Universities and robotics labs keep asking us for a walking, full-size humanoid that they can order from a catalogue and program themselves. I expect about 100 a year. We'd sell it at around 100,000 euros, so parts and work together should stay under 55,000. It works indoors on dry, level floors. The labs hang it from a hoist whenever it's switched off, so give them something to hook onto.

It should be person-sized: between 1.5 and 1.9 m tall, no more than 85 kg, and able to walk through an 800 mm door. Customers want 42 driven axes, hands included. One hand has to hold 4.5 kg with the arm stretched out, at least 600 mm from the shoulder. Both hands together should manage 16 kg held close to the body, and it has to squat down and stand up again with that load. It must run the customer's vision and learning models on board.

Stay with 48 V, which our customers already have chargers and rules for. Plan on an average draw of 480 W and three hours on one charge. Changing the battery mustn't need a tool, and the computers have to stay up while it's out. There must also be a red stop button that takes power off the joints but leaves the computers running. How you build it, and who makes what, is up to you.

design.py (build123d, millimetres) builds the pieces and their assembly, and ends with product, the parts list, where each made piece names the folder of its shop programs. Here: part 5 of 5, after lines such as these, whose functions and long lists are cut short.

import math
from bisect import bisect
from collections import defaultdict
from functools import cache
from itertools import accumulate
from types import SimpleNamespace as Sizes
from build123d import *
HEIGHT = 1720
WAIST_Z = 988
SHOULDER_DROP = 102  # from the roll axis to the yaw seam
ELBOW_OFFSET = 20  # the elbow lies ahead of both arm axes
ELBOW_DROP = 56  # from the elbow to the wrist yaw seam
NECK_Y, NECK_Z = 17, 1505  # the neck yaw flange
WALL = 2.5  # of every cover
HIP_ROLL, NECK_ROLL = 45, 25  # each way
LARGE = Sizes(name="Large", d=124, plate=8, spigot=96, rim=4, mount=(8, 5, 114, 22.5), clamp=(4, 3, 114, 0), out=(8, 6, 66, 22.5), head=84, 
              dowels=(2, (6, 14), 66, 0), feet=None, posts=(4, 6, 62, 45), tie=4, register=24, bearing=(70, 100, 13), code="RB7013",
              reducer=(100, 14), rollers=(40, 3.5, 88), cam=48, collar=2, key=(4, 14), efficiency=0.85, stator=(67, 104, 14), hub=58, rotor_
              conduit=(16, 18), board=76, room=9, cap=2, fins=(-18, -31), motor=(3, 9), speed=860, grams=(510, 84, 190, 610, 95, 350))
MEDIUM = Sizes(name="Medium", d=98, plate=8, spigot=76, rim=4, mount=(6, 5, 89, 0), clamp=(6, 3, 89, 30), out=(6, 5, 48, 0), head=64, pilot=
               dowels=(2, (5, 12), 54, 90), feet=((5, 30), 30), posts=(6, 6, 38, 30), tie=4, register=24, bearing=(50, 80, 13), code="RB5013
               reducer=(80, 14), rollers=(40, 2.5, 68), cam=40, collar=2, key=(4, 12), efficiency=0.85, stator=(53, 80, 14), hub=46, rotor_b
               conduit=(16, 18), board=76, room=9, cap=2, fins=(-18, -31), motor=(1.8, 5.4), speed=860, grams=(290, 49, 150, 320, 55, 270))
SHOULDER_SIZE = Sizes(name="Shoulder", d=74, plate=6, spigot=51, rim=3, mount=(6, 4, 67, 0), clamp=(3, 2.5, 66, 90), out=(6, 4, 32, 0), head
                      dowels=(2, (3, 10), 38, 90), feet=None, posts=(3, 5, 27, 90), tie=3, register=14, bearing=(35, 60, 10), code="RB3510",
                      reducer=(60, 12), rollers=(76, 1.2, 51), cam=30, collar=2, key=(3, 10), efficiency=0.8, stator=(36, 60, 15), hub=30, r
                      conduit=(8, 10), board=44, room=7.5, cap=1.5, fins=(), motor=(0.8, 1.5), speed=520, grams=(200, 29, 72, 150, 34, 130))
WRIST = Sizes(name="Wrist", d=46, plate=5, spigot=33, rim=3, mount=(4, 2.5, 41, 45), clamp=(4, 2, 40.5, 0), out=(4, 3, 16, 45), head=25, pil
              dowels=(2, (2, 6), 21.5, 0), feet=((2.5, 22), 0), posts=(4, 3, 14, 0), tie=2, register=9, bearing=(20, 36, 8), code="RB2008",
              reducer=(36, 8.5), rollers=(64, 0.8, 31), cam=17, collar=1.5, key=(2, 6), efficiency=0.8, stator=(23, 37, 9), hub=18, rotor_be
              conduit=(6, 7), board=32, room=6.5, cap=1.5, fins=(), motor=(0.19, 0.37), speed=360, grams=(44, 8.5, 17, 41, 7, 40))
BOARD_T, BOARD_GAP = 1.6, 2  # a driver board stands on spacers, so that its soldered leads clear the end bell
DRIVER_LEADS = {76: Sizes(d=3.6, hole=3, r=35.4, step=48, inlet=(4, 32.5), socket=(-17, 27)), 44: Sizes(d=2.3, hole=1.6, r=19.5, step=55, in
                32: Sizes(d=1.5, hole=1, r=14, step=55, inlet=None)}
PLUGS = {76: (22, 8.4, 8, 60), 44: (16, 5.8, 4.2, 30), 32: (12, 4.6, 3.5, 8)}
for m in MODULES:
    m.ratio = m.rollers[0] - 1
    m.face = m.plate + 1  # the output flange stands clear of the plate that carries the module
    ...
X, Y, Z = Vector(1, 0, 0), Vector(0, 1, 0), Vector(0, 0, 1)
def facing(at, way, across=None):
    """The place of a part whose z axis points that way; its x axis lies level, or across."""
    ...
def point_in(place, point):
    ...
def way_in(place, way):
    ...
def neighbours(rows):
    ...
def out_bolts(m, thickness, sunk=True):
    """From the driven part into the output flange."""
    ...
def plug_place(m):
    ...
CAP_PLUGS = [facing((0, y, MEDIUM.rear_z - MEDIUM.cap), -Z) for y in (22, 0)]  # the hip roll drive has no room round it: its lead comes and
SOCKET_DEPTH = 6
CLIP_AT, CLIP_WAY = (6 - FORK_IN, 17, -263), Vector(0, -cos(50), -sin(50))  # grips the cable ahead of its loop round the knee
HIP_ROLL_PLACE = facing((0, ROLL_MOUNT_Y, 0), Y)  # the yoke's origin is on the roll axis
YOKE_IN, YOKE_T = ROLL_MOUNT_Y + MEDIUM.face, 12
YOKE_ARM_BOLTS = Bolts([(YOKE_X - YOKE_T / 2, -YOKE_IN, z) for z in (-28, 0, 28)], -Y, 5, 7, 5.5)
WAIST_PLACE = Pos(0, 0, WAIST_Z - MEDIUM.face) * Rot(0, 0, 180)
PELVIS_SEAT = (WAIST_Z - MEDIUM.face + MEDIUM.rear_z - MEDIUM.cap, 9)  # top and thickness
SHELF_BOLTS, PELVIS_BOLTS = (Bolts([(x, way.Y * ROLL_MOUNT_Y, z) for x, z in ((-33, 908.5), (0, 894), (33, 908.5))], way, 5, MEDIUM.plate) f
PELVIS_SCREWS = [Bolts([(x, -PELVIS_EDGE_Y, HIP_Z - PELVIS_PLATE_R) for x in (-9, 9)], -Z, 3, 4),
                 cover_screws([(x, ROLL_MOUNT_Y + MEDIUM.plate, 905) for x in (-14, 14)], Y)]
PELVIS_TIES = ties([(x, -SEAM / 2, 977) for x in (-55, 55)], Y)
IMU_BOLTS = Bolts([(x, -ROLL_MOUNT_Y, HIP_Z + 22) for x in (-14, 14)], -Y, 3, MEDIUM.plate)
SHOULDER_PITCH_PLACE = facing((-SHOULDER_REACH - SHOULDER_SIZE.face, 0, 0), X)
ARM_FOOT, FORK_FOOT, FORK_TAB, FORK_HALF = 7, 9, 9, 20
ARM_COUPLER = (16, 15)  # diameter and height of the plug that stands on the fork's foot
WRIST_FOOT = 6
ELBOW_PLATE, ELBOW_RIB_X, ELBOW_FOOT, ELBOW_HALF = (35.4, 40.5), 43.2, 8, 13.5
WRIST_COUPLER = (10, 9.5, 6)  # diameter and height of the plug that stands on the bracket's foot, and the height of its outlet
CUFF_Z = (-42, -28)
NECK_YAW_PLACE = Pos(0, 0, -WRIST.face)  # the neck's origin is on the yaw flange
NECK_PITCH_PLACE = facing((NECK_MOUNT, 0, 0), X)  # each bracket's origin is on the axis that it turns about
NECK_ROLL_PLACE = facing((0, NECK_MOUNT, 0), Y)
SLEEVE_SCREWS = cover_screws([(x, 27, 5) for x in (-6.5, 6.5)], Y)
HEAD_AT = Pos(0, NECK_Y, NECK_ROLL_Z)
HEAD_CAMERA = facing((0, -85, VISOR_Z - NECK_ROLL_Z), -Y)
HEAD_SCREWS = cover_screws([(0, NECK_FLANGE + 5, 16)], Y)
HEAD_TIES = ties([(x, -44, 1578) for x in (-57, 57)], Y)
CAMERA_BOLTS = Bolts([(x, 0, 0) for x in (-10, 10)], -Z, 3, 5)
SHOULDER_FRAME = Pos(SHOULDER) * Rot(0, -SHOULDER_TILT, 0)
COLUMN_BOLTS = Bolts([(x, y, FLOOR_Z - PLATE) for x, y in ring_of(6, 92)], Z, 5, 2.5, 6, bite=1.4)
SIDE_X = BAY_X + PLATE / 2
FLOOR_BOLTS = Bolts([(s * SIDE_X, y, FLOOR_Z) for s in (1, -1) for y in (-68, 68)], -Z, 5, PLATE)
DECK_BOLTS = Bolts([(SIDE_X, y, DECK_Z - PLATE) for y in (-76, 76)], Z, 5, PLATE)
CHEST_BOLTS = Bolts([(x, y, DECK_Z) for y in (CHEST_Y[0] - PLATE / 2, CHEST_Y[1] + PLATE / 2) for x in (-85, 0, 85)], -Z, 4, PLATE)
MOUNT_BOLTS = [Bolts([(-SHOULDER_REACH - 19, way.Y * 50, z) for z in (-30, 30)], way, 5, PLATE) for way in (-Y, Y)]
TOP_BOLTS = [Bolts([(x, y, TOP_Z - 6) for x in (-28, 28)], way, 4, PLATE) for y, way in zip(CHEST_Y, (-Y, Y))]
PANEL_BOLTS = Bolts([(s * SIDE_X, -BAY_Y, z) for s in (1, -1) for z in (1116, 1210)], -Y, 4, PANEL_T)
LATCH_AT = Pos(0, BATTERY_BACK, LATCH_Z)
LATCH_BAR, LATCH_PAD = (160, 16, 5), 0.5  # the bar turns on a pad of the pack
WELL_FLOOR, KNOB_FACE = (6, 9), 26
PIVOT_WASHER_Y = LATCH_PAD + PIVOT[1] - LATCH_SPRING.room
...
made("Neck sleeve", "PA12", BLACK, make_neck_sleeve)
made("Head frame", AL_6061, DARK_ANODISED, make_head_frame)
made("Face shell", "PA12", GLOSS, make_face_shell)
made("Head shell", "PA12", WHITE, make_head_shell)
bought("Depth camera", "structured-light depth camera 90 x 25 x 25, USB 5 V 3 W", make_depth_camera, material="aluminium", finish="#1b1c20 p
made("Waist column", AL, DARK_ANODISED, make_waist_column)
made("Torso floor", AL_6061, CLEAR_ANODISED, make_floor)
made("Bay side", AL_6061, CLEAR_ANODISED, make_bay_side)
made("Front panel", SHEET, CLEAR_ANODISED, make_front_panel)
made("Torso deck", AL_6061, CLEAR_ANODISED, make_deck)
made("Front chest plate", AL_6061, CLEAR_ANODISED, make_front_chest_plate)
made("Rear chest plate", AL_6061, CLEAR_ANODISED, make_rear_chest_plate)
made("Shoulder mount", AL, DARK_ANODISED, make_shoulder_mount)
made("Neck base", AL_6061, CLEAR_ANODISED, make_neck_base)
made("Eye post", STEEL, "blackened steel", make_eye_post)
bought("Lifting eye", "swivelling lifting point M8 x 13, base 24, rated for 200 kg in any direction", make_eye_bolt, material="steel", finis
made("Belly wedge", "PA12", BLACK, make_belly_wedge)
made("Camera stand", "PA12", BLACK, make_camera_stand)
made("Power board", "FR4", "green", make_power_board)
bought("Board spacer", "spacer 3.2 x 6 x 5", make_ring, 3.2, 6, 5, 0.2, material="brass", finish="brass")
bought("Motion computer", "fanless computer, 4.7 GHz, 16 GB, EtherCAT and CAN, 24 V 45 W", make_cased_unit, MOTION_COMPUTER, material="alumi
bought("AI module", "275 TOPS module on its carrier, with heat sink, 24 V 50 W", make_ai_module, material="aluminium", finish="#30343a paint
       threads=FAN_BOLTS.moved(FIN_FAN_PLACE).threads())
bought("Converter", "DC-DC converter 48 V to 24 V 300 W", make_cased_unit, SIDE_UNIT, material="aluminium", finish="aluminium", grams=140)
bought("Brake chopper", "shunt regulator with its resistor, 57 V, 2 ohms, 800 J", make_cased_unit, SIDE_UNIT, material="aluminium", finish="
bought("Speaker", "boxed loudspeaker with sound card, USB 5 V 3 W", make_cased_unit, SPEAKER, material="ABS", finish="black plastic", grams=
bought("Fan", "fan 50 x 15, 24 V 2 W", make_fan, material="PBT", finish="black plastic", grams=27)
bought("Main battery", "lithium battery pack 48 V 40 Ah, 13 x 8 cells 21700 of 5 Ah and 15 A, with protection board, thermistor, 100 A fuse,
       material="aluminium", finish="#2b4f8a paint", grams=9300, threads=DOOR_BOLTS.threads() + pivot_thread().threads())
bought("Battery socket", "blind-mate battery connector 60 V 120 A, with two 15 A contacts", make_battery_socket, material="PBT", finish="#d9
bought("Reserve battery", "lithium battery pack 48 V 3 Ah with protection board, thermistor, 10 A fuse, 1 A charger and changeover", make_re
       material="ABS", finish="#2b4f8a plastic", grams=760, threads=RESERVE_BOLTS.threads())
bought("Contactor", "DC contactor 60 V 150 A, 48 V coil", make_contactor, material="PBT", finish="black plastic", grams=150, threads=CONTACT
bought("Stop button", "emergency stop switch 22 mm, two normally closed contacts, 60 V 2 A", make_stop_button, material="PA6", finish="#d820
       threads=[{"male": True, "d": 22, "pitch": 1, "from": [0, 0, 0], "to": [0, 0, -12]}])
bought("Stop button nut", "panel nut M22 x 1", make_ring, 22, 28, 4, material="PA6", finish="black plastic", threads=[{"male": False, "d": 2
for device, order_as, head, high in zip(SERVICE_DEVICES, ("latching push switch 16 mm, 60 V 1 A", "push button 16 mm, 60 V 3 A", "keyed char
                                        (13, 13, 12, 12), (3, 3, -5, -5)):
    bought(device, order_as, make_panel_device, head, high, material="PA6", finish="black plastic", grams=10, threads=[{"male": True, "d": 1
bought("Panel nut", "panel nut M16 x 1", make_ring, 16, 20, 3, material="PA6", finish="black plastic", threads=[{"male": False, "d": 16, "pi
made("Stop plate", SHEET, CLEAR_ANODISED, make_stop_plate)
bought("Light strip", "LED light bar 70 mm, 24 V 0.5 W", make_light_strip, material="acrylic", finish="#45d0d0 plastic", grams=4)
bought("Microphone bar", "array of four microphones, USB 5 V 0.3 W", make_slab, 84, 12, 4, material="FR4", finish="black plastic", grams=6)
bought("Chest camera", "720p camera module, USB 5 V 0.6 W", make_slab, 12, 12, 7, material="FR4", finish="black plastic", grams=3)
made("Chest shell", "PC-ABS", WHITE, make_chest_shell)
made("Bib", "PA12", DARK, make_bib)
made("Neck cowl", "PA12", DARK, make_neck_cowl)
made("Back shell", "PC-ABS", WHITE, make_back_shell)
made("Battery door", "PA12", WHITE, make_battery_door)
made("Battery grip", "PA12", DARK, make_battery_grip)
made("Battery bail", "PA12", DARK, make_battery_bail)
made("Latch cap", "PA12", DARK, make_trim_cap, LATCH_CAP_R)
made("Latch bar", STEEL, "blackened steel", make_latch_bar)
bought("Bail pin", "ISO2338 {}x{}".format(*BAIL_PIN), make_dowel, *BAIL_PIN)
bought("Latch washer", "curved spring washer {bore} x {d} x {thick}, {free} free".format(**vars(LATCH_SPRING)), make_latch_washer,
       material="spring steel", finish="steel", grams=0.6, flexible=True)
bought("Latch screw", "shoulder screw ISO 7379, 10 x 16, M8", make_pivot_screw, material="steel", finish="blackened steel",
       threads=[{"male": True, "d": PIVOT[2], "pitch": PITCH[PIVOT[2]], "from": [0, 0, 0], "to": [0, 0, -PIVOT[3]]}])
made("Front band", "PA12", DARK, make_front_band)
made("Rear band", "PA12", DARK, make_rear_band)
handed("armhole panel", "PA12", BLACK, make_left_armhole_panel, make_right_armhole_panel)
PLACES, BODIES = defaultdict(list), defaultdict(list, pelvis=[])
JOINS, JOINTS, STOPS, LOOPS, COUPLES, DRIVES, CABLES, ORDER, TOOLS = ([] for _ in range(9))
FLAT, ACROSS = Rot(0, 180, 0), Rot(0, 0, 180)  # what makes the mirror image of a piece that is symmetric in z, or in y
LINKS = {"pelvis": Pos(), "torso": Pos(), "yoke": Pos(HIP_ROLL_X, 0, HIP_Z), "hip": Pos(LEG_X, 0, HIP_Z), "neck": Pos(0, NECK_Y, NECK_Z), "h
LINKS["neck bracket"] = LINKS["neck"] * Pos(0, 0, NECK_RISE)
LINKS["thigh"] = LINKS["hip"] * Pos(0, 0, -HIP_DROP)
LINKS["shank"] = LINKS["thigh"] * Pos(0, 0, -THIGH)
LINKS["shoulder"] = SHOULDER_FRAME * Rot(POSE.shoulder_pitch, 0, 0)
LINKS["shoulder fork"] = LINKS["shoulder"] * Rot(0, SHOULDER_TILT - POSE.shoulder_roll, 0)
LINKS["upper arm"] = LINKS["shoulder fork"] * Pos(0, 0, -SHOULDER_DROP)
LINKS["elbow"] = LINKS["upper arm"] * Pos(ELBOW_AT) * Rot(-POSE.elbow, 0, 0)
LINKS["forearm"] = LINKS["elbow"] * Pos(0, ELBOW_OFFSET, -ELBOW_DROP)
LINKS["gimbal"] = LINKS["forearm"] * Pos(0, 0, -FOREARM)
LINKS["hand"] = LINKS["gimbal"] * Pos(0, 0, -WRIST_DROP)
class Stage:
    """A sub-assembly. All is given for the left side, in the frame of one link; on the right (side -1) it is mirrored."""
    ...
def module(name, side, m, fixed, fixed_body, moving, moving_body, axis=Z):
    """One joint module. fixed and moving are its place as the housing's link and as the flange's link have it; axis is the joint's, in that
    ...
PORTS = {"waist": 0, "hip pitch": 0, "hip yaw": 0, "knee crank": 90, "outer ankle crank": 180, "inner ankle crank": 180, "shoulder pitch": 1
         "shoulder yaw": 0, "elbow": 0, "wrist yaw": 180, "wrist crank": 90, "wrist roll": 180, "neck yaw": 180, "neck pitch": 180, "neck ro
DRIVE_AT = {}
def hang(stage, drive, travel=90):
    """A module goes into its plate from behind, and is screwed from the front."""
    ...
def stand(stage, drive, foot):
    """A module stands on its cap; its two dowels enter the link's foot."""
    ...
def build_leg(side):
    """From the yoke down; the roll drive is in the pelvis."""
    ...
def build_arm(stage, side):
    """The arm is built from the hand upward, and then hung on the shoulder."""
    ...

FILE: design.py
def build_head(stage):
    neck, nod = LINKS["neck"], LINKS["neck bracket"]
    stage.on(neck, "neck").fit("Neck post", Z, 15)
    stage.screw(out_bolts(WRIST, WRIST_FOOT, False).moved(NECK_YAW_PLACE))
    stage.hinge("neck yaw", "torso", "neck", (0, 0, 0), Z, (-90, 90))
    pitch = module("neck pitch", 0, WRIST, nod * NECK_PITCH_PLACE, "neck", nod * NECK_PITCH_PLACE, "neck bracket")
    hang(stage, pitch)
    stage.fit("Neck sleeve", Z, 90)
    stage.screw(SLEEVE_SCREWS)
    head = Stage("head", 0, nod, "neck bracket")
    stage.on(nod, "neck bracket").fit("Neck bracket", X, 70)
    stage.screw(out_bolts(WRIST, 5).moved(NECK_PITCH_PLACE))
    stage.hinge("neck pitch", "neck", "neck bracket", (0, 0, 0), X, (-25, 25))
    roll = module("neck roll", 0, WRIST, HEAD_AT * NECK_ROLL_PLACE, "neck bracket", HEAD_AT * NECK_ROLL_PLACE, "head")
    hang(stage, roll)
    head.on(HEAD_AT, "head").fit("Head frame")
    head.fit("Depth camera", -Y, 10, HEAD_CAMERA)
    head.screw(CAMERA_BOLTS.moved(HEAD_CAMERA))
    stage.on(HEAD_AT, "head").take(head, Y, 6)
    stage.by_way_of(Y * 4, Z * 90)
    stage.screw(out_bolts(WRIST, 5, False).moved(NECK_ROLL_PLACE))
    stage.hinge("neck roll", "neck bracket", "head", (0, 0, 0), Y, (-NECK_ROLL, NECK_ROLL))
    for name in ("neck yaw", "neck pitch", "neck roll"):
        stage.drive(name, DRIVE_AT[name].motor, WRIST, speed=290)
    stage.on(Pos(), "head").fit("Head shell", Y, 200)
    stage.screw(HEAD_SCREWS.moved(HEAD_AT))
    stage.fit("Face shell", -Y, 160)
    stage.screw(HEAD_TIES)


def on_side(stage, side):
    """The same stage, for work on one side."""
    other = Stage(stage.name, side, stage.frame, stage.body)
    other.steps = stage.steps
    return other


def fit_unit(stage, piece, unit, place):
    stage.fit(piece, way_in(place, Z), 15, place)
    stage.screw(ear_bolts(unit, place))


def build_chest():
    """Deck, chest plates, shoulder mounts and neck base, with the computers."""
    front, rear = Stage("front chest plate", body="torso"), Stage("rear chest plate", body="torso")
    front.fit("Front chest plate")
    fit_unit(front, "Motion computer", MOTION_COMPUTER, MOTION_PLACE)
    fit_unit(front, "AI module", AI_MODULE, AI_PLACES[0])
    front.fit("Fan", -Y, 10, AI_PLACES[0] * FIN_FAN_PLACE)
    front.screw(FAN_BOLTS.moved(AI_PLACES[0] * FIN_FAN_PLACE))
    rear.fit("Rear chest plate")
    for at in EYE_AT:
        rear.fit("Eye post", Y, 10, facing(at, Y))
    rear.screw(EYE_BOLTS)
    fit_unit(rear, "AI module", AI_MODULE, AI_PLACES[1])
    fit_unit(rear, "Speaker", SPEAKER, SPEAKER_PLACE)
    for place in FAN_PLACES:
        rear.fit("Fan", Y, 10, place)
        rear.screw(FAN_BOLTS.moved(place))
    stage = Stage("chest", body="torso")
    stage.fit("Neck base")
    stand(stage, module("neck yaw", 0, WRIST, NECK_SEAT, "torso", NECK_SEAT, "neck"), WRIST_FOOT)
    stage.take(front, -Y, 60)
    stage.screw(TOP_BOLTS[0])
    for side in (1, -1):
        mount = Stage("shoulder mount", side, SHOULDER_FRAME, "torso")
        mount.fit("Shoulder mount", turn=ACROSS)
        turned_out = LINKS["shoulder"] * SHOULDER_PITCH_PLACE * Rot(0, 0, 90)
        hang(mount, module("shoulder pitch", side, SHOULDER_SIZE, SHOULDER_FRAME * SHOULDER_PITCH_PLACE, "torso", turned_out, "shoulder"))
        shoulder = on_side(stage, side).on(SHOULDER_FRAME, "torso")
        shoulder.take(mount, X, 80)
        shoulder.screw(MOUNT_BOLTS[0])
    stage.take(rear, Y, 60)
    stage.screw(TOP_BOLTS[1])
    for side in (1, -1):
        on_side(stage, side).on(SHOULDER_FRAME, "torso").screw(MOUNT_BOLTS[1])
    stage.fit("Torso deck", -Z, 20)
    stage.screw(CHEST_BOLTS)
    camera = Stage("rear camera", body="torso")
    camera.fit("Camera stand")
    camera.fit("Depth camera", Y, 10, BACK_CAMERA)
    camera.screw(CAMERA_BOLTS.moved(BACK_CAMERA))
    stage.take(camera, Y, 40)
    stage.screw(BACK_CAMERA_BOLTS)
    return stage


def build_bay():
    """The battery bay, with what hangs under and before it."""
    stage = Stage("battery bay", body="torso")
    stage.fit("Torso floor")
    stage.fit("Contactor", -Z, 10)
    stage.screw(CONTACTOR_BOLTS)
    camera = Stage("belly camera", body="torso")
    camera.fit("Belly wedge")
    camera.fit("Depth camera", BELLY_WAY, 10, BELLY_CAMERA)
    camera.screw(CAMERA_BOLTS.moved(BELLY_CAMERA))
    stage.take(camera, -Z, 10)
    stage.screw(WEDGE_SCREWS)
    for side in (1, -1):
        on_side(stage, side).fit("Bay side", Z, 10, turn=Pos(-2 * SIDE_X, 0, 0))
    stage.screw(FLOOR_BOLTS)
    stage.fit("Front panel", -Y, 10)
    stage.screw(PANEL_BOLTS)
    stage.fit("Battery socket", Y, 10)
    stage.screw(SOCKET_BOLTS)
    fit_unit(stage, "Converter", SIDE_UNIT, CONVERTER_PLACE)
    fit_unit(stage, "Brake chopper", SIDE_UNIT, CHOPPER_PLACE)
    stage.step([stage.copy("Board spacer", POWER_BOARD_PLACE * Pos(x, y, -5)) for x, y in POWER_BOARD_HOLES], -Y, 10)
    stage.fit("Power board", -Y, 10, POWER_BOARD_PLACE)
    stage.screw(POWER_BOARD_BOLTS.moved(POWER_BOARD_PLACE))
    return stage


def fit_battery(stage):
    """The pack with its door and latch. The bail is folded out and turned a quarter, and the pack is drawn out by it; no tool is needed."""
    knob = Stage("latch knob", 0, LATCH_AT, "latch")
    grip = knob.fit("Battery grip")
    bail = knob.fit("Battery bail", Y, 15, body="bail")
    for s in (1, -1):
        knob.fit("Bail pin", X * s, 25, facing((s * (BAIL_R[1] - BAIL_PIN[1] - 0.3), BAIL_Y, 0), X * s), press=grip)
    pack = stage.on(Pos(), "battery").fit("Main battery", Y, 220)
    bar = stage.fit("Latch bar", Y, 35, LATCH_AT, "latch")
    stage.steps[-1]["turn"] = {"at": list(LATCH_AT.position), "axis": [0, 1, 0], "angle": 90}
    door = stage.fit("Battery door", Y, 40)
    stage.screw(DOOR_BOLTS)
    stage.on(LATCH_AT, "battery").take(knob, Y, 35)
    washer = stage.fit("Latch washer", Y, 15, facing(Y * PIVOT_WASHER_Y, Y))
    stage.fit("Latch screw", Y, 45, facing(Y * LATCH_PAD, Y))
    stage.fit("Latch cap", Y, 8, facing(Y * (KNOB_FACE - 1.5), Y), "latch", glue=grip)
    JOINTS.append({"name": "battery", "type": "slide", "on": "torso", "moves": "battery", "at": stage.point((0, 0, 0)), "axis": [0, 1, 0], "range": [0, 220],
                   "comes_out": True, "after": {"latch": 90}, "holds_by": [bar, "Torso floor-1"]})
    stage.hinge("latch", "battery", "latch", (0, 0, 0), Y, (0, 90), holds_by=[washer, grip])
    stage.hinge("bail", "latch", "bail", (0, BAIL_Y, 0), X, (0, 92), holds_by="hand")
    STOPS.extend({"joint": joint, "at": at, "between": pair} for joint, at, pair in (
        ("battery", 0, [pack, "Battery socket-1"]), ("latch", 0, [bar, door]), ("latch", 90, [bar, door]), ("bail", 0, [bail, grip]), ("bail", 92, [bail, grip])))


def close_torso(stage):
    stage.on(Pos(), "torso")
    front, rear, bib = (Stage(name, body="torso") for name in ("front band", "rear band", "bib"))
    front.fit("Light strip", Y, 10, facing((0, STRIP_Y, STRIP_Z), -Y), glue=front.fit("Front band"))
    rear.fit("Rear band")
    outward = way_in(SERVICE_PANEL, Z)
    for device, x in SERVICE_DEVICES.items():
        rear.fit(device, outward, 30, SERVICE_PANEL * Pos(x, 0, 0))
        rear.fit("Panel nut", -outward, 25, SERVICE_PANEL * Pos(x, 0, -WALL) * FLAT)
    rear.fit("Stop plate", -Y, 10)
    rear.screw(STOP_SCREWS)
    rear.fit("Stop button", Y, 45, facing(Vector(STOP_AT) - Y * 0.5, Y))
    rear.fit("Stop button nut", -Y, 40, facing((0, STOP_PLATE_Y[0], STOP_AT[2]), -Y))
    for half, way, screws in zip((front, rear), (-Y, Y), BAND_SCREWS):
        stage.take(half, way, 150)
        stage.screw(screws)
        stage.by_way_of(Z * -75, way * 120)
    stage.screw(BAND_TIES)
    shell = bib.fit("Bib")
    bib.fit("Microphone bar", Y, 8, facing((0, MIC_PAD_Y, MIC_Z), Y), glue=shell)
    bib.fit("Chest camera", Y, 8, facing((0, EYE_PAD_Y, EYE_Z), Y), glue=shell)
    stage.take(bib, -Y, 150)
    stage.screw(BIB_SCREWS)
    stage.fit("Neck cowl", Y, 120)
    stage.screw(COWL_TIES)
    stage.fit("Back shell", Y, 150)
    stage.screw(BACK_SCREWS)
    stage.fit("Chest shell", -Y, 150)
    stage.screw(*TORSO_TIES)
    for at in EYE_AT:
        stage.fit("Lifting eye", Y, 20, facing(Vector(at) + Y * EYE_POST, Y))
    fit_battery(stage)


def build_robot():
    robot = Stage("robot")
    robot.fit("Pelvis frame")
    robot.fit("Pelvis shelf", -Y, 10)
    robot.screw(SHELF_BOLTS)
    waist = module("waist", 0, MEDIUM, WAIST_PLACE, "pelvis", WAIST_PLACE, "torso")
    stand(robot, waist, PELVIS_SEAT[1])
    robot.hinge("waist", "pelvis", "torso", (0, 0, WAIST_Z), Z, (-160, 160))
    robot.drive("waist", waist.motor, MEDIUM, speed=430)
    yoke = LINKS["yoke"]
    for side in (1, -1):
        hip = on_side(robot, side).on(yoke, "yoke")
        roll = module("hip roll", side, MEDIUM, yoke * HIP_ROLL_PLACE * Rot(0, 0, 90), "pelvis", yoke * HIP_ROLL_PLACE, "yoke", -Z)
        hang(hip, roll, 130)
        hip.hinge("hip roll", "pelvis", "yoke", (0, 0, 0), -Y, (-HIP_ROLL, HIP_ROLL))
        hip.drive("hip roll", roll.motor, MEDIUM)
    front = Stage("pelvis plate")
    plate = front.fit("Pelvis plate")
    front.fit("Inertial unit", Y, 10)
    front.screw(IMU_BOLTS)
    robot.take(front, -Y, 30)
    robot.screw(PELVIS_BOLTS)
    for side in (1, -1):
        hip = on_side(robot, side).on(yoke, "yoke")
        hip.take(build_leg(side), Y, 300)
        hip.screw(out_bolts(MEDIUM, YOKE_T).moved(HIP_ROLL_PLACE))
        _, outer = hip.bearing("Yoke bearing", facing(-Y * YOKE_IN, -Y), -Y, 15, plate, None, ("pelvis", "yoke"))
        hip.fit("Yoke arm", -Y, 30, turn=FLAT, press=outer)
        hip.screw(YOKE_ARM_BOLTS)
    for piece, way, screws in zip(("Front pelvis cover", "Rear pelvis cover"), (-Y, Y), PELVIS_SCREWS):
        robot.fit(piece, way, 130)
        robot.screw(screws)
    robot.screw(PELVIS_TIES)
    robot.on(Pos(), "torso").fit("Waist column", Z, 10)
    robot.screw(out_bolts(MEDIUM, 8, False).moved(WAIST_PLACE))
    robot.take(build_bay(), Z, 80)
    robot.screw(COLUMN_BOLTS)
    robot.fit("Reserve battery", -X, 90)
    robot.screw(RESERVE_BOLTS)
    robot.take(build_chest(), Z, 20)
    for side in (1, -1):
        on_side(robot, side).screw(DECK_BOLTS)
        robot.by_way_of(Z * 20, X * side * 60)
    for side in (1, -1):
        panel = on_side(robot, side)
        panel.fit("armhole panel", X, 50)
        panel.screw(ARMHOLE_SCREWS)
    close_torso(robot)
    for side in (1, -1):
        build_arm(on_side(robot, side), side)
    build_head(robot)
    ORDER.extend(robot.steps)


# ---------------------------------------------------------------- cables
LEG_LEAD, CORE_D = 7, 2.8  # a leg's lead, and each of its two PTFE cores of 3.3 mm2

class Harness:
    """Lays cables on one side. A route is made of fixed stations, names of links, and points in the last link named."""

    def __init__(self, side=0):
        self.stage = Stage("harness", side)

    def at(self, link, point, way):
        return [(link, point_in(LINKS[link], point), way_in(LINKS[link], way))]

    def plug(self, drive, way, leaves=False):
        """At a drive's plug, with the cable running that way in the frame of the drive's link."""
        stage = DRIVE_AT[self.stage.sided(drive)]
        (frame, link), (width, height, reach, _) = stage.fixed, PLUGS[stage.m.board]
        place, way = frame * (stage.port * plug_place(stage.m) if drive in PORTS else CAP_PLUGS[leaves]), way_in(LINKS[link], way)
        run = min(size / 2 / max(abs(way.dot(way_in(place, axis))), 0.01) for size, axis in ((width, X), (height, Y), (reach, Z)))
        return [(link, point_in(place, Z * reach / 2) + way * (run if leaves else -run), way)]

    def board(self, name, leaves=True):
        """At a plug of the power board."""
        if name in SIGNAL_PLUGS:
            at, way = Vector(*SIGNAL_PLUGS[name], BOARD_T + 6), Z
        else:
            along, way = POWER_PLUGS[name]
            at = (Vector(way.X * POWER_BOARD[0] / 2, along) if way.X else Vector(along, way.Y * POWER_BOARD[1] / 2)) + Z * (BOARD_T + 4)
        return self.at("torso", point_in(POWER_BOARD_PLACE, at), way_in(POWER_BOARD_PLACE, way if leaves else -way))

    def service(self, device, leaves=False):
        """At the back of a device of the service panel."""
        return self.at("torso", point_in(SERVICE_PANEL, (SERVICE_DEVICES[device], 0, -20)), way_in(SERVICE_PANEL, -Z if leaves else Z))

    def bore(self, drive, leaves=False, off=(0, 0)):
        """Through a drive's conduit, between its flange and its board."""
        drive = DRIVE_AT[self.stage.sided(drive)]
        m, (fixed, link), (moving, moved) = drive.m, drive.fixed, drive.moving
        way = way_in(fixed, Z if leaves else -Z)
        ends = [(link, point_in(fixed, (*off, m.board_z - BOARD_T)), way), (moved, point_in(fixed, (*off, m.gear_z)), way)]
        return ends if leaves else ends[::-1]

    def cap(self, drive, leaves=False, off=(0, 0)):
        """Through a drive's rear cap, to or from its board."""
        drive = DRIVE_AT[self.stage.sided(drive)]
        m, (fixed, link) = drive.m, drive.fixed
        return [(link, point_in(fixed, (*off, m.board_z - BOARD_T)), way_in(fixed, -Z if leaves else Z))]

    def tails(self, drive, by_plug=False):
        """In a large or medium drive: the lead's cores, from its bore or its plug to the board's CAN socket and supply pads."""
        drive = DRIVE_AT[self.stage.sided(drive)]
        m, (fixed, link), leads, hand = drive.m, drive.fixed, DRIVER_LEADS[drive.m.board], -(self.stage.side or 1)
        level, (pad_x, pad_y), (socket_x, socket_y) = m.rear_z + 2.2, leads.inlet, leads.socket

        def at(x, y, z, way):
            return [(link, point_in(fixed * drive.port, (x * hand, y, z)), way_in(fixed * drive.port, Vector(way.X * hand, way.Y, way.Z)))]

        for d, colour, lane, x, y in ((1.5, "yellow", -3.8, socket_x, socket_y), (CORE_D, "black", -1.5, -pad_x, pad_y), (CORE_D, "red", 1.5, pad_x, pad_y)):
            if by_plug and m is LARGE:  # from the socket in the end bell
                wall = at(max(x, -9), m.board / 2, level + 2, -Y)
                self.lay(d, at(max(x, -9), m.d / 2 - SOCKET_DEPTH, level + 2, -Y), wall, at(x, y + 2, level + 2, -Y if y == pad_y else -X - Y), colour=colour)
            elif by_plug:  # from the socket in the cap
                on = Y if y == pad_y else -X
                self.lay(d, at(x - 6 * on.X, y - 2 - 4 * on.Y, level, on), at(x - on.X, y - 2, level, on), colour=colour)
            else:
                on = Vector(x - lane, y - 21).normalized()
                self.lay(d, at(lane, 3.5, level + 11.5, -Z), at(lane, 15, level, Y), at(x - 2 * on.X, y - 2 * on.Y, level, on), colour=colour)

    def lay(self, d, *route, colour="black"):
        stations, link = [], None
        for item in route:
            if isinstance(item, str):
                link = item
            elif isinstance(item, list):
                stations += item
                link = item[-1][0]
            else:
                stations.append((link, point_in(LINKS[link], item), None))
        through = []
        for before, (link, point, way), after in neighbours(stations):
            if way is None:  # along the circle through its neighbours
                back, on = point - before[1], after[1] - point
                way = (back / back.length ** 2 + on / on.length ** 2).normalized()
            through.append([self.stage.sided(link), self.stage.point(point), self.stage.way(way)])
        CABLES.append({"d": d, "finish": f"{colour} rubber", "through": through})


def lay_leg_cables(side):
    """48 V and CAN, from drive to drive."""
    h = Harness(side)
    waist = h.at("torso", (3.7, 1.5, WAIST_Z), -Z) + h.at("pelvis", (3.7, 1.5, 928), -Z)
    h.lay(LEG_LEAD, h.board("left leg"), (41, -102, 1095), (37, -76, 1064), (8, -40, 1046), (8, -8, 1026), waist, (11, -16, 897), (16, -19, 892), h.plug("hip roll", -Z))
    h.lay(LEG_LEAD, h.plug("hip roll", -Y, True), "yoke", (8, -41, 0), (27, -46, -1), (43, -36, -2), (52, -18, -2), (60, -5, -1), (75, 3, 0), h.at("hip", (0, 2, 0), X), h.bore("hip pitch")[1:])
    h.lay(LEG_LEAD, h.plug("hip pitch", -X, True), (7, -1, -77), h.bore("hip yaw"))
    h.lay(LEG_LEAD, h.plug("hip yaw", -X, True), (-35, 57, -80), (-47, 60, -107), h.plug("knee crank", -Z))
    h.lay(5, h.plug("knee crank", -Z, True), (-42, 46, -205), (-29, 37, -231), h.at("thigh", CLIP_AT, CLIP_WAY), (-24, -9, -278),
          "shank", (-28, -36, -4), (-28, -20, -34), (-18, 2, -63), (-18, -24, -100), (-35, -33, -124), h.plug("outer ankle crank", -Z))  # the knee takes up this loop
    h.lay(4, h.plug("outer ankle crank", -Z, True), (-33, -21, -195), (0, -15, -198), (32, -19, -206), h.plug("inner ankle crank", -Z))
    for drive in ("hip roll", "hip pitch", "hip yaw", "knee crank"):
        h.tails(drive, drive in ("hip roll", "knee crank"))


def lay_arm_cables(side):
    """48 V and CAN from drive to drive, and on to force sensor and hand."""
    h = Harness(side)
    coupler, wrist = FORK_FOOT - SHOULDER_DROP, ELBOW_FOOT - ELBOW_DROP
    h.lay(4, h.board("left arm"), (46, -105, 1253), (73, -68, 1281), (81, -40, 1303), h.plug("shoulder pitch", Y))
    h.lay(4, h.bore("shoulder pitch", True), (-71, -1, 0), (-65, -6, 0), (-53, -23, 0), h.plug("shoulder roll", X))
    h.lay(4, h.cap("shoulder roll", True), "shoulder fork", (0, -37, -4), (0, -43, -17), (0, -32, -41), (0, -9, -54), h.at("shoulder fork", (0, 0, coupler + ARM_COUPLER[1]), -Z))
    h.lay(4, h.at("shoulder fork", (0, 0, coupler - 6), -Z), h.bore("shoulder yaw"))
    h.lay(4, h.plug("shoulder yaw", -Z, True), (-3, 30, -77), (-15, 18, -112), (-24, 3, -146), h.plug("elbow", -Z))
    h.lay(4, h.bore("elbow", True), (32, 0, 1), (41, -2, -5), (42, -8, -22), (41, -9, -25), (31, -10, -38), (13, -10, -41), (4, -3, -40),
          h.at("elbow", (0, ELBOW_OFFSET - 7, wrist + WRIST_COUPLER[2]), Y))
    h.lay(3, h.at("elbow", (0, ELBOW_OFFSET, wrist - 5), -Z), h.bore("wrist yaw"))
    h.lay(3, h.plug("wrist yaw", -Z, True), (-6, -26, -65), (-15, -23, -92), h.plug("wrist crank", -Z))
    h.lay(3, h.plug("wrist crank", -Z, True), (-11, -25, -141), (3, -15, -148),
          "gimbal", (2, 2, 19), (-16, 4, 12), (-22, -11, 8), h.plug("wrist roll", X))  # one turn lies between the drives
    h.lay(3, h.plug("wrist roll", X, True), (20, -22, -9), (25, -21, -26), (12, -24, -46),
          "hand", (-8, -25, -24), (-16, -16, -20), (-12, 1, -23), (-6, 4, -29), h.at("hand", (0, 0, CUFF_Z[0] - 4), -Z))  # a loop rolls between barrel and cuff


def lay_body_cables():
    h = Harness()

    def torso(x, y, z, way):
        return h.at("torso", (x, y, z), way)

    # Power: pack, contactor, chopper, reserve pack, converter, waist.
    h.lay(6, torso(82, -86, 1159, -Y), (81, -104, 1151), (74, -106, 1103), (88, -79, 1066), (87, -46, 1044), torso(88, -4, 1042, Y), colour="red")
    h.lay(6, torso(70, -4, 1042, -Y), (69, -50, 1048), (59, -90, 1072), (71, -100, 1106), (80, -103, 1137), torso(52, -102, 1165, -X), colour="red")
    h.lay(5.5, torso(83, -86, 1167, -Y), (79.5, -97, 1168.5), (68, -104.5, 1173.5), torso(53, -102, 1179.5, Vector(-1, 0.6, 0.4).normalized()))
    h.lay(3, torso(87, -86, 1163, -Y), (90, -99, 1170), (83, -101, 1188), h.board("pack", False), colour="red")
    h.lay(4, h.board("chopper"), (92, -99, 1202), (121, -82, 1179), (119, -50, 1172), torso(118, -18, 1170, Y))
    h.lay(3, h.board("to reserve"), (-76, -99, 1150), (-72, -99, 1100), (-64, -86, 1064), torso(-60, -67, 1058, Y))
    h.lay(4, h.board("from reserve"), (-84, -99, 1162), (-88, -98, 1100), (-92, -88, 1062), torso(-93, -67, 1052, Y))
    h.lay(3, h.board("converter"), (-90, -106, 1185), (-115, -86, 1166), (-118, -50, 1154), torso(-118, -18, 1152, Y))
    h.lay(4, h.board("24 V"), (-92, -108, 1201), (-116, -86, 1182), (-119, -50, 1172), torso(-118, -18, 1170, Y))
    h.lay(4, h.board("waist"), (-23, -106, 1096), (-27, -91, 1077), (-16, -53, 1059), (1, -33, 1050), (-3, -14, 1025), h.bore("waist", off=(0, 5.3)))
    h.lay(2.5, h.plug("waist", X, True), (28, -54, 920), (52, -46, 906), (36, -45, 885), h.at("pelvis", (19, -44, 878), -X))
    h.tails("waist")
    # The stop loop, the contactor's coil and the service panel.
    h.lay(4, h.board("panel"), (-6, -117, 1131), (-42, -108, 1109), (-102, -89, 1070), (-112, -56, 1068), (-112, 0, 1075), (-123, 56, 1068), (-49, 70, 1064), (-6, 73, 1064), torso(0, 86, 1064, Y))
    h.lay(2, torso(-7, 87, 1060, -Y), (-16, 61, 1057), (-31, 80, 1060), h.service("Start button"))
    h.lay(2, torso(-7, 87, 1066, -Y), (-18, 76, 1064), (-42, 82, 1060), h.service("Main switch"))
    h.lay(3, h.board("coil"), (24, -114, 1129), (44, -104, 1086), (58, -67, 1068), torso(72, -15, 1060, Y))
    h.lay(3, h.board("watchdog"), (4, -121, 1239), (45, -96, 1264), (76, -65, 1301), (74, -33, 1310), torso(52, -22, 1308, -X))
    h.lay(3, torso(77, -86, 1163, -Y), (69, -100, 1150), (62, -93, 1134), (54, -87, 1066), (52, -40, 1050), (48, 20, 1054), (26, 70, 1062), h.service("Charge socket"))
    h.lay(3, h.service("Service port", True), (57, 68, 1061), (108, 56, 1062), (121, 38, 1091), (116, 55, 1230), (109, 14, 1261), (75, -11, 1284), torso(52, -25, 1290, -X))
    # 24 V and the buses, to the computers and from them.
    h.lay(4, h.board("AI modules"), torso(-9, -84, 1261, Z))
    h.lay(5, h.board("motion computer"), (-28, -100, 1258), (-68, -74, 1297), (-76, -40, 1307), torso(-52, -22, 1308, X))
    h.lay(4, torso(20, 2, 1290, Y), (20, 30, 1296), torso(20, 45, 1318, Z))
    h.lay(4, torso(0, -50, 1284, Y), torso(0, -42, 1284, Y))
    for colour, dz in (("red", 1.1), ("black", -1.1)):  # the fans and the light bar
        for s in (1, -1):
            h.lay(1.5, torso(s * 48, 50, 1324 + dz, X * s), (s * 72, 56, 1318 + dz), (s * 72, 70, 1306 + dz), torso(s * 51, 74, 1300 + dz, X * -s), colour=colour)
        h.lay(1.5, torso(48, -70, 1325 + dz, X), (55, -80, 1324 + dz), (46, -94, 1321 + dz), torso(25, -96, 1318 + dz, -X), colour=colour)
        h.lay(1.5, torso(dz - 4, -97, 1131, -Z), (dz - 3, -108, 1096), torso(dz, -115, 1070, -Z), colour=colour)
    h.lay(3, torso(-48, 42, 1340, -X), (-73, 52, 1340), (-70, 74, 1344), torso(-25, 78, 1350, X))
    h.lay(3, torso(48, 42, 1332, X), (80, 50, 1322), (84, 76, 1292), (66, 102, 1262), torso(45, 108, 1259, -X))
    h.lay(3, torso(48, -76, 1275, X), (83, -93, 1252), (96, -104, 1201), (102, -94, 1100), (102, -93, 1054), (70, -88, 1043), torso(45, -86, 1037, -X))
    h.lay(2.5, torso(20, -76, 1348, Z), (20, -80, 1362), torso(20, -85, 1375, Z))
    h.lay(2.5, torso(0, -58, 1348, Z), (0, -58, 1381), torso(0, -61, 1405, Z))
    # The neck's drives and the camera in the head.
    h.lay(3, h.board("neck"), (17, -121, 1239), (51, -102, 1276), (66, -76, 1330), (62, -58, 1400), (44, -36, 1436), (20, -9, 1455), h.plug("neck yaw", -X))
    h.lay(2.5, h.bore("neck yaw", True, (-1.4, 0)), (-5, 1, 19), (-10, 1, 26), h.plug("neck pitch", -X))
    h.lay(2.5, h.plug("neck pitch", -Y, True), (-15, -23, 36), (-6, -32, 59), "neck bracket", (-15, -32, 20), (-23, -26, 33), h.plug("neck roll", Z))
    yaw = h.at("torso", (1.4, NECK_Y, 1430), Z) + h.at("neck", (1.4, 0, 0), Z)
    h.lay(2.5, torso(1.4, 24, 1405, Z), yaw, (6, -8, 23), (6, -25, 44), (8, -28, 66), "head", (15, -63, -22), (33, -61, 7), h.at("head", (28, -85, 19), -Y))


def lay_cables():
    for side in (1, -1):
        lay_leg_cables(side)
        lay_arm_cables(side)
    lay_body_cables()


# ---------------------------------------------------------------- the show
def both_sides(**angles):
    return {f"{side} {name.replace('_', ' ')}": angle for side in ("left", "right") for name, angle in angles.items()}


def crouch(angle):
    """Both feet stay flat."""
    return both_sides(hip_pitch=-angle * 1.2, knee=2 * angle, ankle_pitch=-angle * 0.8)


def grip(angle):
    return both_sides(index_finger=angle, middle_finger=angle, ring_finger=angle, little_finger=angle, thumb=min(angle, 0) / 6, thumb_swing=min(angle, 0))


def stride(lifted, standing, turn):
    return {f"{lifted} hip pitch": -45, f"{lifted} knee": 65, f"{lifted} ankle pitch": -15, f"{lifted} hip yaw": turn, f"{lifted} hip roll": 4, f"{lifted} ankle roll": 0,
            f"{standing} hip pitch": -6, f"{standing} knee": 12, f"{standing} ankle pitch": -6, f"{standing} hip yaw": 0, f"{standing} hip roll": -4, f"{standing} ankle roll": -4}


def show():
    moves = [({**crouch(45), **grip(-55), **both_sides(shoulder_pitch=-60, elbow=20, wrist_pitch=15), "neck pitch": 16}, 1.2),
             ({**grip(-25), **both_sides(shoulder_roll=-9, shoulder_yaw=-8, wrist_roll=10)}, 0.5),
             ({**crouch(0), **both_sides(shoulder_pitch=-45, elbow=-20, wrist_pitch=-10), "neck pitch": 0}, 0.8),
             (stride("left", "right", 15), 0.6), (stride("right", "left", 0), 0.6),
             ({**crouch(0), **both_sides(hip_roll=0, hip_yaw=0, ankle_roll=0, shoulder_pitch=-105, elbow=10), "waist": 50, "neck yaw": 25, "neck roll": 5}, 1.0),
             ({**grip(-55), **both_sides(shoulder_roll=8, wrist_yaw=60)}, 0.5)]
    rest = {joint: 0 for move, _ in moves for joint in move}
    return [{"move": move, "seconds": seconds} for move, seconds in [*moves, (rest, 1.0)]]


def copies(piece):
    maker, sizes = MAKERS[piece]
    shape = maker(*sizes)
    return [place * shape for place in PLACES[piece]]


if __name__ == "__main__":
    build_robot()
    lay_cables()
    assembly = Compound(children=[
        *copies("Large housing"),  # Large housing
        *copies("Large clamp ring"),  # Large clamp ring
        *copies("Large output flange"),  # Large output flange
        *copies("Large rotor shaft"),  # Large rotor shaft
        *copies("Large end bell"),  # Large end bell
        *copies("Large rear cap"),  # Large rear cap
        *copies("Large conduit"),  # Large conduit
        *copies("Large stator"),  # Large stator
        *copies("Large magnet ring"),  # Large magnet ring
        *copies("Large ring gear"),  # Large ring gear
        *copies("Large cycloid carrier"),  # Large cycloid carrier
        *copies("Large eccentric"),  # Large eccentric
        *copies("Large output bearing inner ring"),  # Large output bearing inner ring
        *copies("Large output bearing outer ring"),  # Large output bearing outer ring
        *copies("Large shaft seal"),  # Large shaft seal
        *copies("Medium housing"),  # Medium housing
        *copies("Medium clamp ring"),  # Medium clamp ring
        *copies("Medium output flange"),  # Medium output flange
        *copies("Medium rotor shaft"),  # Medium rotor shaft
        *copies("Medium end bell"),  # Medium end bell
        *copies("Medium rear cap"),  # Medium rear cap
        *copies("Medium foot cap"),  # Medium foot cap
        *copies("Medium conduit"),  # Medium conduit
        *copies("Medium stator"),  # Medium stator
        *copies("Medium magnet ring"),  # Medium magnet ring
        *copies("Medium ring gear"),  # Medium ring gear
        *copies("Medium cycloid carrier"),  # Medium cycloid carrier
        *copies("Medium eccentric"),  # Medium eccentric
        *copies("Medium output bearing inner ring"),  # Medium output bearing inner ring
        *copies("Medium output bearing outer ring"),  # Medium output bearing outer ring
        *copies("Medium shaft seal"),  # Medium shaft seal
        *copies("Shoulder housing"),  # Shoulder housing
        *copies("Shoulder clamp ring"),  # Shoulder clamp ring
        *copies("Shoulder output flange"),  # Shoulder output flange
        *copies("Shoulder rotor shaft"),  # Shoulder rotor shaft
        *copies("Shoulder end bell"),  # Shoulder end bell
        *copies("Shoulder rear cap"),  # Shoulder rear cap
        *copies("Shoulder conduit"),  # Shoulder conduit
        *copies("Shoulder stator"),  # Shoulder stator
        *copies("Shoulder magnet ring"),  # Shoulder magnet ring
        *copies("Shoulder ring gear"),  # Shoulder ring gear
        *copies("Shoulder cycloid carrier"),  # Shoulder cycloid carrier
        *copies("Shoulder eccentric"),  # Shoulder eccentric
        *copies("Shoulder output bearing inner ring"),  # Shoulder output bearing inner ring
        *copies("Shoulder output bearing outer ring"),  # Shoulder output bearing outer ring
        *copies("Shoulder shaft seal"),  # Shoulder shaft seal
        *copies("Small housing"),  # Small housing
        *copies("Small clamp ring"),  # Small clamp ring
        *copies("Small output flange"),  # Small output flange
        *copies("Small rotor shaft"),  # Small rotor shaft
        *copies("Small end bell"),  # Small end bell
        *copies("Small rear cap"),  # Small rear cap
        *copies("Small foot cap"),  # Small foot cap
        *copies("Small conduit"),  # Small conduit
        *copies("Small stator"),  # Small stator
        *copies("Small magnet ring"),  # Small magnet ring
        *copies("Small ring gear"),  # Small ring gear
        *copies("Small cycloid carrier"),  # Small cycloid carrier
        *copies("Small eccentric"),  # Small eccentric
        *copies("Small output bearing inner ring"),  # Small output bearing inner ring
        *copies("Small output bearing outer ring"),  # Small output bearing outer ring
        *copies("Small shaft seal"),  # Small shaft seal
        *copies("Wrist housing"),  # Wrist housing
        *copies("Wrist clamp ring"),  # Wrist clamp ring
        *copies("Wrist output flange"),  # Wrist output flange
        *copies("Wrist rotor shaft"),  # Wrist rotor shaft
        *copies("Wrist end bell"),  # Wrist end bell
        *copies("Wrist rear cap"),  # Wrist rear cap
        *copies("Wrist foot cap"),  # Wrist foot cap
        *copies("Wrist conduit"),  # Wrist conduit
        *copies("Wrist stator"),  # Wrist stator
        *copies("Wrist magnet ring"),  # Wrist magnet ring
        *copies("Wrist ring gear"),  # Wrist ring gear
        *copies("Wrist cycloid carrier"),  # Wrist cycloid carrier
        *copies("Wrist eccentric"),  # Wrist eccentric
        *copies("Wrist output bearing inner ring"),  # Wrist output bearing inner ring
        *copies("Wrist output bearing outer ring"),  # Wrist output bearing outer ring
        *copies("Wrist shaft seal"),  # Wrist shaft seal
        *copies("Leg rotor bearing inner ring"),  # Leg rotor bearing inner ring
        *copies("Leg rotor bearing outer ring"),  # Leg rotor bearing outer ring
        *copies("Leg wave washer"),  # Leg wave washer
        *copies("Leg rotor encoder ring"),  # Leg rotor encoder ring
        *copies("Leg output encoder ring"),  # Leg output encoder ring
        *copies("Leg plug"),  # Leg plug
        *copies("Arm rotor bearing inner ring"),  # Arm rotor bearing inner ring
        *copies("Arm rotor bearing outer ring"),  # Arm rotor bearing outer ring
        *copies("Arm wave washer"),  # Arm wave washer
        *copies("Arm rotor encoder ring"),  # Arm rotor encoder ring
        *copies("Arm output encoder ring"),  # Arm output encoder ring
        *copies("Arm plug"),  # Arm plug
        *copies("Wrist rotor bearing inner ring"),  # Wrist rotor bearing inner ring
        *copies("Wrist rotor bearing outer ring"),  # Wrist rotor bearing outer ring
        *copies("Wrist wave washer"),  # Wrist wave washer
        *copies("Wrist rotor encoder ring"),  # Wrist rotor encoder ring
        *copies("Wrist output encoder ring"),  # Wrist output encoder ring
        *copies("Wrist plug"),  # Wrist plug
        *copies("Leg heat pad"),  # Leg heat pad
        *copies("Arm heat pad"),  # Arm heat pad
        *copies("Driver spacer"),  # Driver spacer
        *copies("Leg driver board"),  # Leg driver board
        *copies("Arm driver board"),  # Arm driver board
        *copies("Wrist driver board"),  # Wrist driver board
        *copies("Foot plate"),  # Foot plate
        *copies("Toe sole"),  # Toe sole
        *copies("Heel sole"),  # Heel sole
        *copies("Shoe"),  # Shoe
        *copies("Ankle lug"),  # Ankle lug
        *copies("Heel post"),  # Heel post
        *copies("Ankle cross"),  # Ankle cross
        *copies("Ankle crank"),  # Ankle crank
        *copies("Long rod"),  # Long rod
        *copies("Short rod"),  # Short rod
        *copies("Ball stud"),  # Ball stud
        *copies("Ball socket"),  # Ball socket
        *copies("Ankle needle bearing"),  # Ankle needle bearing
        *copies("Ankle pitch pin"),  # Ankle pitch pin
        *copies("Ankle roll pin"),  # Ankle roll pin
        *copies("Left shank"),  # Left shank
        *copies("Right shank"),  # Right shank
        *copies("Shin cover"),  # Shin cover
        *copies("Knee bearing inner ring"),  # Knee bearing inner ring
        *copies("Knee bearing outer ring"),  # Knee bearing outer ring
        *copies("Knee seal"),  # Knee seal
        *copies("Knee shim"),  # Knee shim
        *copies("Knee circlip"),  # Knee circlip
        *copies("Knee bush"),  # Knee bush
        *copies("Knee axle"),  # Knee axle
        *copies("Knee spacer"),  # Knee spacer
        *copies("Bearing spacer"),  # Bearing spacer
        *copies("Knee hub"),  # Knee hub
        *copies("Knee pin"),  # Knee pin
        *copies("Knee link"),  # Knee link
        *copies("Knee crank"),  # Knee crank
        *copies("Fork pin"),  # Fork pin
        *copies("Cable clip"),  # Cable clip
        *copies("Hip grommet"),  # Hip grommet
        *copies("Left thigh frame"),  # Left thigh frame
        *copies("Right thigh frame"),  # Right thigh frame
        *copies("Left outer fork"),  # Left outer fork
        *copies("Right outer fork"),  # Right outer fork
        *copies("Inner fork"),  # Inner fork
        *copies("Left inner thigh cover"),  # Left inner thigh cover
        *copies("Right inner thigh cover"),  # Right inner thigh cover
        *copies("Left outer thigh cover"),  # Left outer thigh cover
        *copies("Right outer thigh cover"),  # Right outer thigh cover
        *copies("Knee drive cap"),  # Knee drive cap
        *copies("Hip bracket"),  # Hip bracket
        *copies("Left hip cover"),  # Left hip cover
        *copies("Right hip cover"),  # Right hip cover
        *copies("Hip rim"),  # Hip rim
        *copies("Hip yoke"),  # Hip yoke
        *copies("Yoke arm"),  # Yoke arm
        *copies("Yoke bearing inner ring"),  # Yoke bearing inner ring
        *copies("Yoke bearing outer ring"),  # Yoke bearing outer ring
        *copies("Pelvis frame"),  # Pelvis frame
        *copies("Pelvis shelf"),  # Pelvis shelf
        *copies("Pelvis plate"),  # Pelvis plate
        *copies("Inertial unit"),  # Inertial unit
        *copies("Front pelvis cover"),  # Front pelvis cover
        *copies("Rear pelvis cover"),  # Rear pelvis cover
        *copies("Shoulder bracket"),  # Shoulder bracket
        *copies("Shoulder fork"),  # Shoulder fork
        *copies("Slot grommet"),  # Slot grommet
        *copies("Arm coupler"),  # Arm coupler
        *copies("Wrist coupler"),  # Wrist coupler
        *copies("Front shoulder cover"),  # Front shoulder cover
        *copies("Rear shoulder cover"),  # Rear shoulder cover
        *copies("Front shoulder cap"),  # Front shoulder cap
        *copies("Rear shoulder cap"),  # Rear shoulder cap
        *copies("Elbow cap"),  # Elbow cap
        *copies("Wrist cap"),  # Wrist cap
        *copies("Arm ring"),  # Arm ring
        *copies("Left upper arm frame"),  # Left upper arm frame
        *copies("Right upper arm frame"),  # Right upper arm frame
        *copies("Left front arm cover"),  # Left front arm cover
        *copies("Right front arm cover"),  # Right front arm cover
        *copies("Left rear arm cover"),  # Left rear arm cover
        *copies("Right rear arm cover"),  # Right rear arm cover
        *copies("Left elbow bracket"),  # Left elbow bracket
        *copies("Right elbow bracket"),  # Right elbow bracket
        *copies("Left inner elbow cover"),  # Left inner elbow cover
        *copies("Right inner elbow cover"),  # Right inner elbow cover
        *copies("Left outer elbow cover"),  # Left outer elbow cover
        *copies("Right outer elbow cover"),  # Right outer elbow cover
        *copies("Forearm frame"),  # Forearm frame
        *copies("Left front forearm cover"),  # Left front forearm cover
        *copies("Right front forearm cover"),  # Right front forearm cover
        *copies("Left rear forearm cover"),  # Left rear forearm cover
        *copies("Right rear forearm cover"),  # Right rear forearm cover
        *copies("Wrist strap"),  # Wrist strap
        *copies("Wrist crank"),  # Wrist crank

        *copies("Wrist lever"),  # Wrist lever
        *copies("Wrist link"),  # Wrist link
        *copies("Left wrist gimbal"),  # Left wrist gimbal
        *copies("Right wrist gimbal"),  # Right wrist gimbal
        *copies("Hand yoke"),  # Hand yoke
        *copies("Wrist guard"),  # Wrist guard
        *copies("Lever bush"),  # Lever bush
        *copies("Gimbal bush"),  # Gimbal bush
        *copies("Gimbal pin"),  # Gimbal pin
        *copies("Link bush"),  # Link bush
        *copies("Link pin"),  # Link pin
        *copies("Force sensor"),  # Force sensor
        *copies("Left palm"),  # Left palm
        *copies("Right palm"),  # Right palm
        *copies("Finger root"),  # Finger root
        *copies("Finger tip"),  # Finger tip
        *copies("Thumb base"),  # Thumb base
        *copies("Thumb root"),  # Thumb root
        *copies("Thumb tip"),  # Thumb tip
        *copies("Neck post"),  # Neck post
        *copies("Neck bracket"),  # Neck bracket
        *copies("Neck sleeve"),  # Neck sleeve
        *copies("Head frame"),  # Head frame
        *copies("Face shell"),  # Face shell
        *copies("Head shell"),  # Head shell
        *copies("Depth camera"),  # Depth camera
        *copies("Waist column"),  # Waist column
        *copies("Torso floor"),  # Torso floor
        *copies("Bay side"),  # Bay side
        *copies("Front panel"),  # Front panel
        *copies("Torso deck"),  # Torso deck
        *copies("Front chest plate"),  # Front chest plate
        *copies("Rear chest plate"),  # Rear chest plate
        *copies("Shoulder mount"),  # Shoulder mount
        *copies("Neck base"),  # Neck base
        *copies("Eye post"),  # Eye post
        *copies("Lifting eye"),  # Lifting eye
        *copies("Belly wedge"),  # Belly wedge
        *copies("Camera stand"),  # Camera stand
        *copies("Power board"),  # Power board
        *copies("Board spacer"),  # Board spacer
        *copies("Motion computer"),  # Motion computer
        *copies("AI module"),  # AI module
        *copies("Converter"),  # Converter
        *copies("Brake chopper"),  # Brake chopper
        *copies("Speaker"),  # Speaker
        *copies("Fan"),  # Fan
        *copies("Main battery"),  # Main battery
        *copies("Battery socket"),  # Battery socket
        *copies("Reserve battery"),  # Reserve battery
        *copies("Contactor"),  # Contactor
        *copies("Stop button"),  # Stop button
        *copies("Stop button nut"),  # Stop button nut
        *copies("Main switch"),  # Main switch
        *copies("Start button"),  # Start button
        *copies("Charge socket"),  # Charge socket
        *copies("Service port"),  # Service port
        *copies("Panel nut"),  # Panel nut
        *copies("Stop plate"),  # Stop plate
        *copies("Light strip"),  # Light strip
        *copies("Microphone bar"),  # Microphone bar
        *copies("Chest camera"),  # Chest camera
        *copies("Chest shell"),  # Chest shell
        *copies("Bib"),  # Bib
        *copies("Neck cowl"),  # Neck cowl
        *copies("Back shell"),  # Back shell
        *copies("Battery door"),  # Battery door
        *copies("Battery grip"),  # Battery grip
        *copies("Battery bail"),  # Battery bail
        *copies("Latch cap"),  # Latch cap
        *copies("Latch bar"),  # Latch bar
        *copies("Bail pin"),  # Bail pin
        *copies("Latch washer"),  # Latch washer
        *copies("Latch screw"),  # Latch screw
        *copies("Front band"),  # Front band
        *copies("Rear band"),  # Rear band
        *copies("Left armhole panel"),  # Left armhole panel
        *copies("Right armhole panel"),  # Right armhole panel
        *copies("Cap screw M5x16"),  # Cap screw M5x16
        *copies("Dowel 4x12"),  # Dowel 4x12
        *copies("Countersunk screw M3x10"),  # Countersunk screw M3x10
        *copies("Countersunk screw M4x12"),  # Countersunk screw M4x12
        *copies("Dowel 5x12"),  # Dowel 5x12
        *copies("Dowel 5x30"),  # Dowel 5x30
        *copies("Cap screw M2x8"),  # Cap screw M2x8
        *copies("Cap screw M5x35"),  # Cap screw M5x35
        *copies("Button screw M5x25"),  # Button screw M5x25
        *copies("Cap screw M5x14"),  # Cap screw M5x14
        *copies("Cap screw M3x14"),  # Cap screw M3x14
        *copies("Dowel 4x14"),  # Dowel 4x14
        *copies("Dowel 6x14"),  # Dowel 6x14
        *copies("Cap screw M6x12"),  # Cap screw M6x12
        *copies("Tapping screw 2.9x13"),  # Tapping screw 2.9x13
        *copies("Dowel 3x10"),  # Dowel 3x10
        *copies("Countersunk screw M2.5x8"),  # Countersunk screw M2.5x8
        *copies("Countersunk screw M2.5x10"),  # Countersunk screw M2.5x10
        *copies("Button screw M3x20"),  # Button screw M3x20
        *copies("Cap screw M3x12"),  # Cap screw M3x12
        *copies("Button screw M3x8"),  # Button screw M3x8
        *copies("Cap screw M6x14"),  # Cap screw M6x14
        *copies("Cap screw M6x16"),  # Cap screw M6x16
        *copies("Tapping screw 2.9x19"),  # Tapping screw 2.9x19
        *copies("Tapping screw 2.9x9.5"),  # Tapping screw 2.9x9.5
        *copies("Tapping screw 2.2x6.5"),  # Tapping screw 2.2x6.5
        *copies("Cap screw M5x18"),  # Cap screw M5x18
        *copies("Cap screw M3x10"),  # Cap screw M3x10
        *copies("Cap screw M3x8"),  # Cap screw M3x8
        *copies("Cap screw M4x10"),  # Cap screw M4x10
        *copies("Cap screw M5x10"),  # Cap screw M5x10
        *copies("Cap screw M3x20"),  # Cap screw M3x20
        *copies("Cap screw M8x18"),  # Cap screw M8x18
        *copies("Dowel 2x6"),  # Dowel 2x6
        *copies("Countersunk screw M2x8"),  # Countersunk screw M2x8
        *copies("Countersunk screw M2x10"),  # Countersunk screw M2x10
        *copies("Dowel 2.5x22"),  # Dowel 2.5x22
        *copies("Cap screw M2.5x25"),  # Cap screw M2.5x25
        *copies("Cap screw M4x14"),  # Cap screw M4x14
        *copies("Button screw M4x20"),  # Button screw M4x20
        *copies("Cap screw M4x12"),  # Cap screw M4x12
        *copies("Tapping screw 2.9x16"),  # Tapping screw 2.9x16
        *copies("Button screw M3x6"),  # Button screw M3x6
        *copies("Tapping screw 4.2x38"),  # Tapping screw 4.2x38
        *copies("Tapping screw 4.2x25"),  # Tapping screw 4.2x25
        *copies("Cap screw M4x16"),  # Cap screw M4x16
        *copies("Button screw M2.5x18"),  # Button screw M2.5x18
        *copies("Cap screw M2.5x10"),  # Cap screw M2.5x10
        *copies("Cap screw M3x6"),  # Cap screw M3x6
        *copies("Cap screw M2.5x6"),  # Cap screw M2.5x6
        *copies("Dowel 3x16"),  # Dowel 3x16
        *copies("Cap screw M2.5x12"),  # Cap screw M2.5x12
        *copies("Tapping screw 2.9x32"),  # Tapping screw 2.9x32
        *copies("Dowel 3x24"),  # Dowel 3x24
        *copies("Cap screw M3x28"),  # Cap screw M3x28
        *copies("Tapping screw 2.9x38"),  # Tapping screw 2.9x38
    ])

    product = {
        "name": "Tien Kung 2.0 Plus humanoid robot",
        "yearly": 100,
        "pieces": {name: facts for name, facts in PIECES.items() if PLACES[name]},
        "bodies": BODIES,
        "joins": JOINS,
        "joints": JOINTS,
        "stops": STOPS,
        "loops": LOOPS,
        "couples": COUPLES,
        "drives": DRIVES,
        "tools": TOOLS,
        "balances": True,
        # Drive rail: 48 V from the main pack (40 Ah, 100 A fuse) through the contactor to the power board, 20 A steady, 90 A peak.
        #   Each leg: 40 A fuse, 7 mm lead with cores of 3.3 mm2, 60 A plugs, to hip roll, hip pitch, hip yaw, knee (leg driver boards) and both ankle drives (arm driver boards).
        #   The drivers draw their power, not their motors' current, from the rail: the controller holds a leg to 35 A, and to 70 A for a second.
        #   Each arm: 15 A fuse, 4 mm lead, to shoulder pitch, roll, yaw and elbow (arm driver boards); behind the wrist coupler's 7 A fuse, a 3 mm lead
        #   to the three wrist drives (bought drivers), the force sensor and the hand with its six actuators, all at 48 V.
        #   Waist: 15 A fuse, 4 mm lead, leg driver board; the inertial unit hangs on its plug. Neck: 5 A fuse, 3 mm lead, three bought drivers.
        #   Motor currents, rms at rated torque and highest at peak: large 25 and 105 A, medium 15 and 63 (leg boards); shoulder 9 and 25, small 5.5 and 15 (arm boards); wrist 1.6 and 4.5.
        #   Every driver reads its rotor and output encoder rings and the winding's thermistor; all leads carry the limb's CAN pair.
        #   There are no brakes: as the drive rail drops, a capacitor on each leg and arm driver board holds its lower switches closed, which shorts the windings.
        #   Limbs part at plugs: a leg on the hip roll drive's cap, an arm at the arm coupler, a forearm at the wrist coupler. Each other lead is soldered to its board on the bench.
        #   The pack takes the braking current; with the contactor open the brake chopper does, from 57 V, behind a 30 A fuse. A diode clamps spikes.
        # Logic rail: 48 V from the main pack's 10 A output, on a lead of its own. It keeps the reserve pack charged, which takes over only while the main pack is out,
        #   so that this can be changed with the computers running and the robot seated. The main switch on the service panel cuts both off the converter (24 V, up to 12 A).
        #   24 V: motion computer, both AI modules, three fans, light bar. USB 5 V from the AI modules: three depth cameras, chest camera, microphones, speaker.
        #   The charge socket reaches the main pack's charge input; the service port, the motion computer.
        # Stop: one loop from the main pack, through the stop button's two closed contacts and the motion computer's watchdog contact, feeds the start button.
        #   Pressed, that pulls in a relay which holds itself, charges the drives through a resistor while they still sleep, and half a second later closes the contactor.
        #   Stop button, main switch, a hung computer or a drawn pack each drop the drive rail, and only the start button brings it back. The computer reads the loop.
        "cables": CABLES,
        "order": ORDER,
        "show": show(),
        "spec": {"grams": 73000, "size": [None, None, HEIGHT], "volts": 48, "watts": 480, "run_hours": 3},
    }
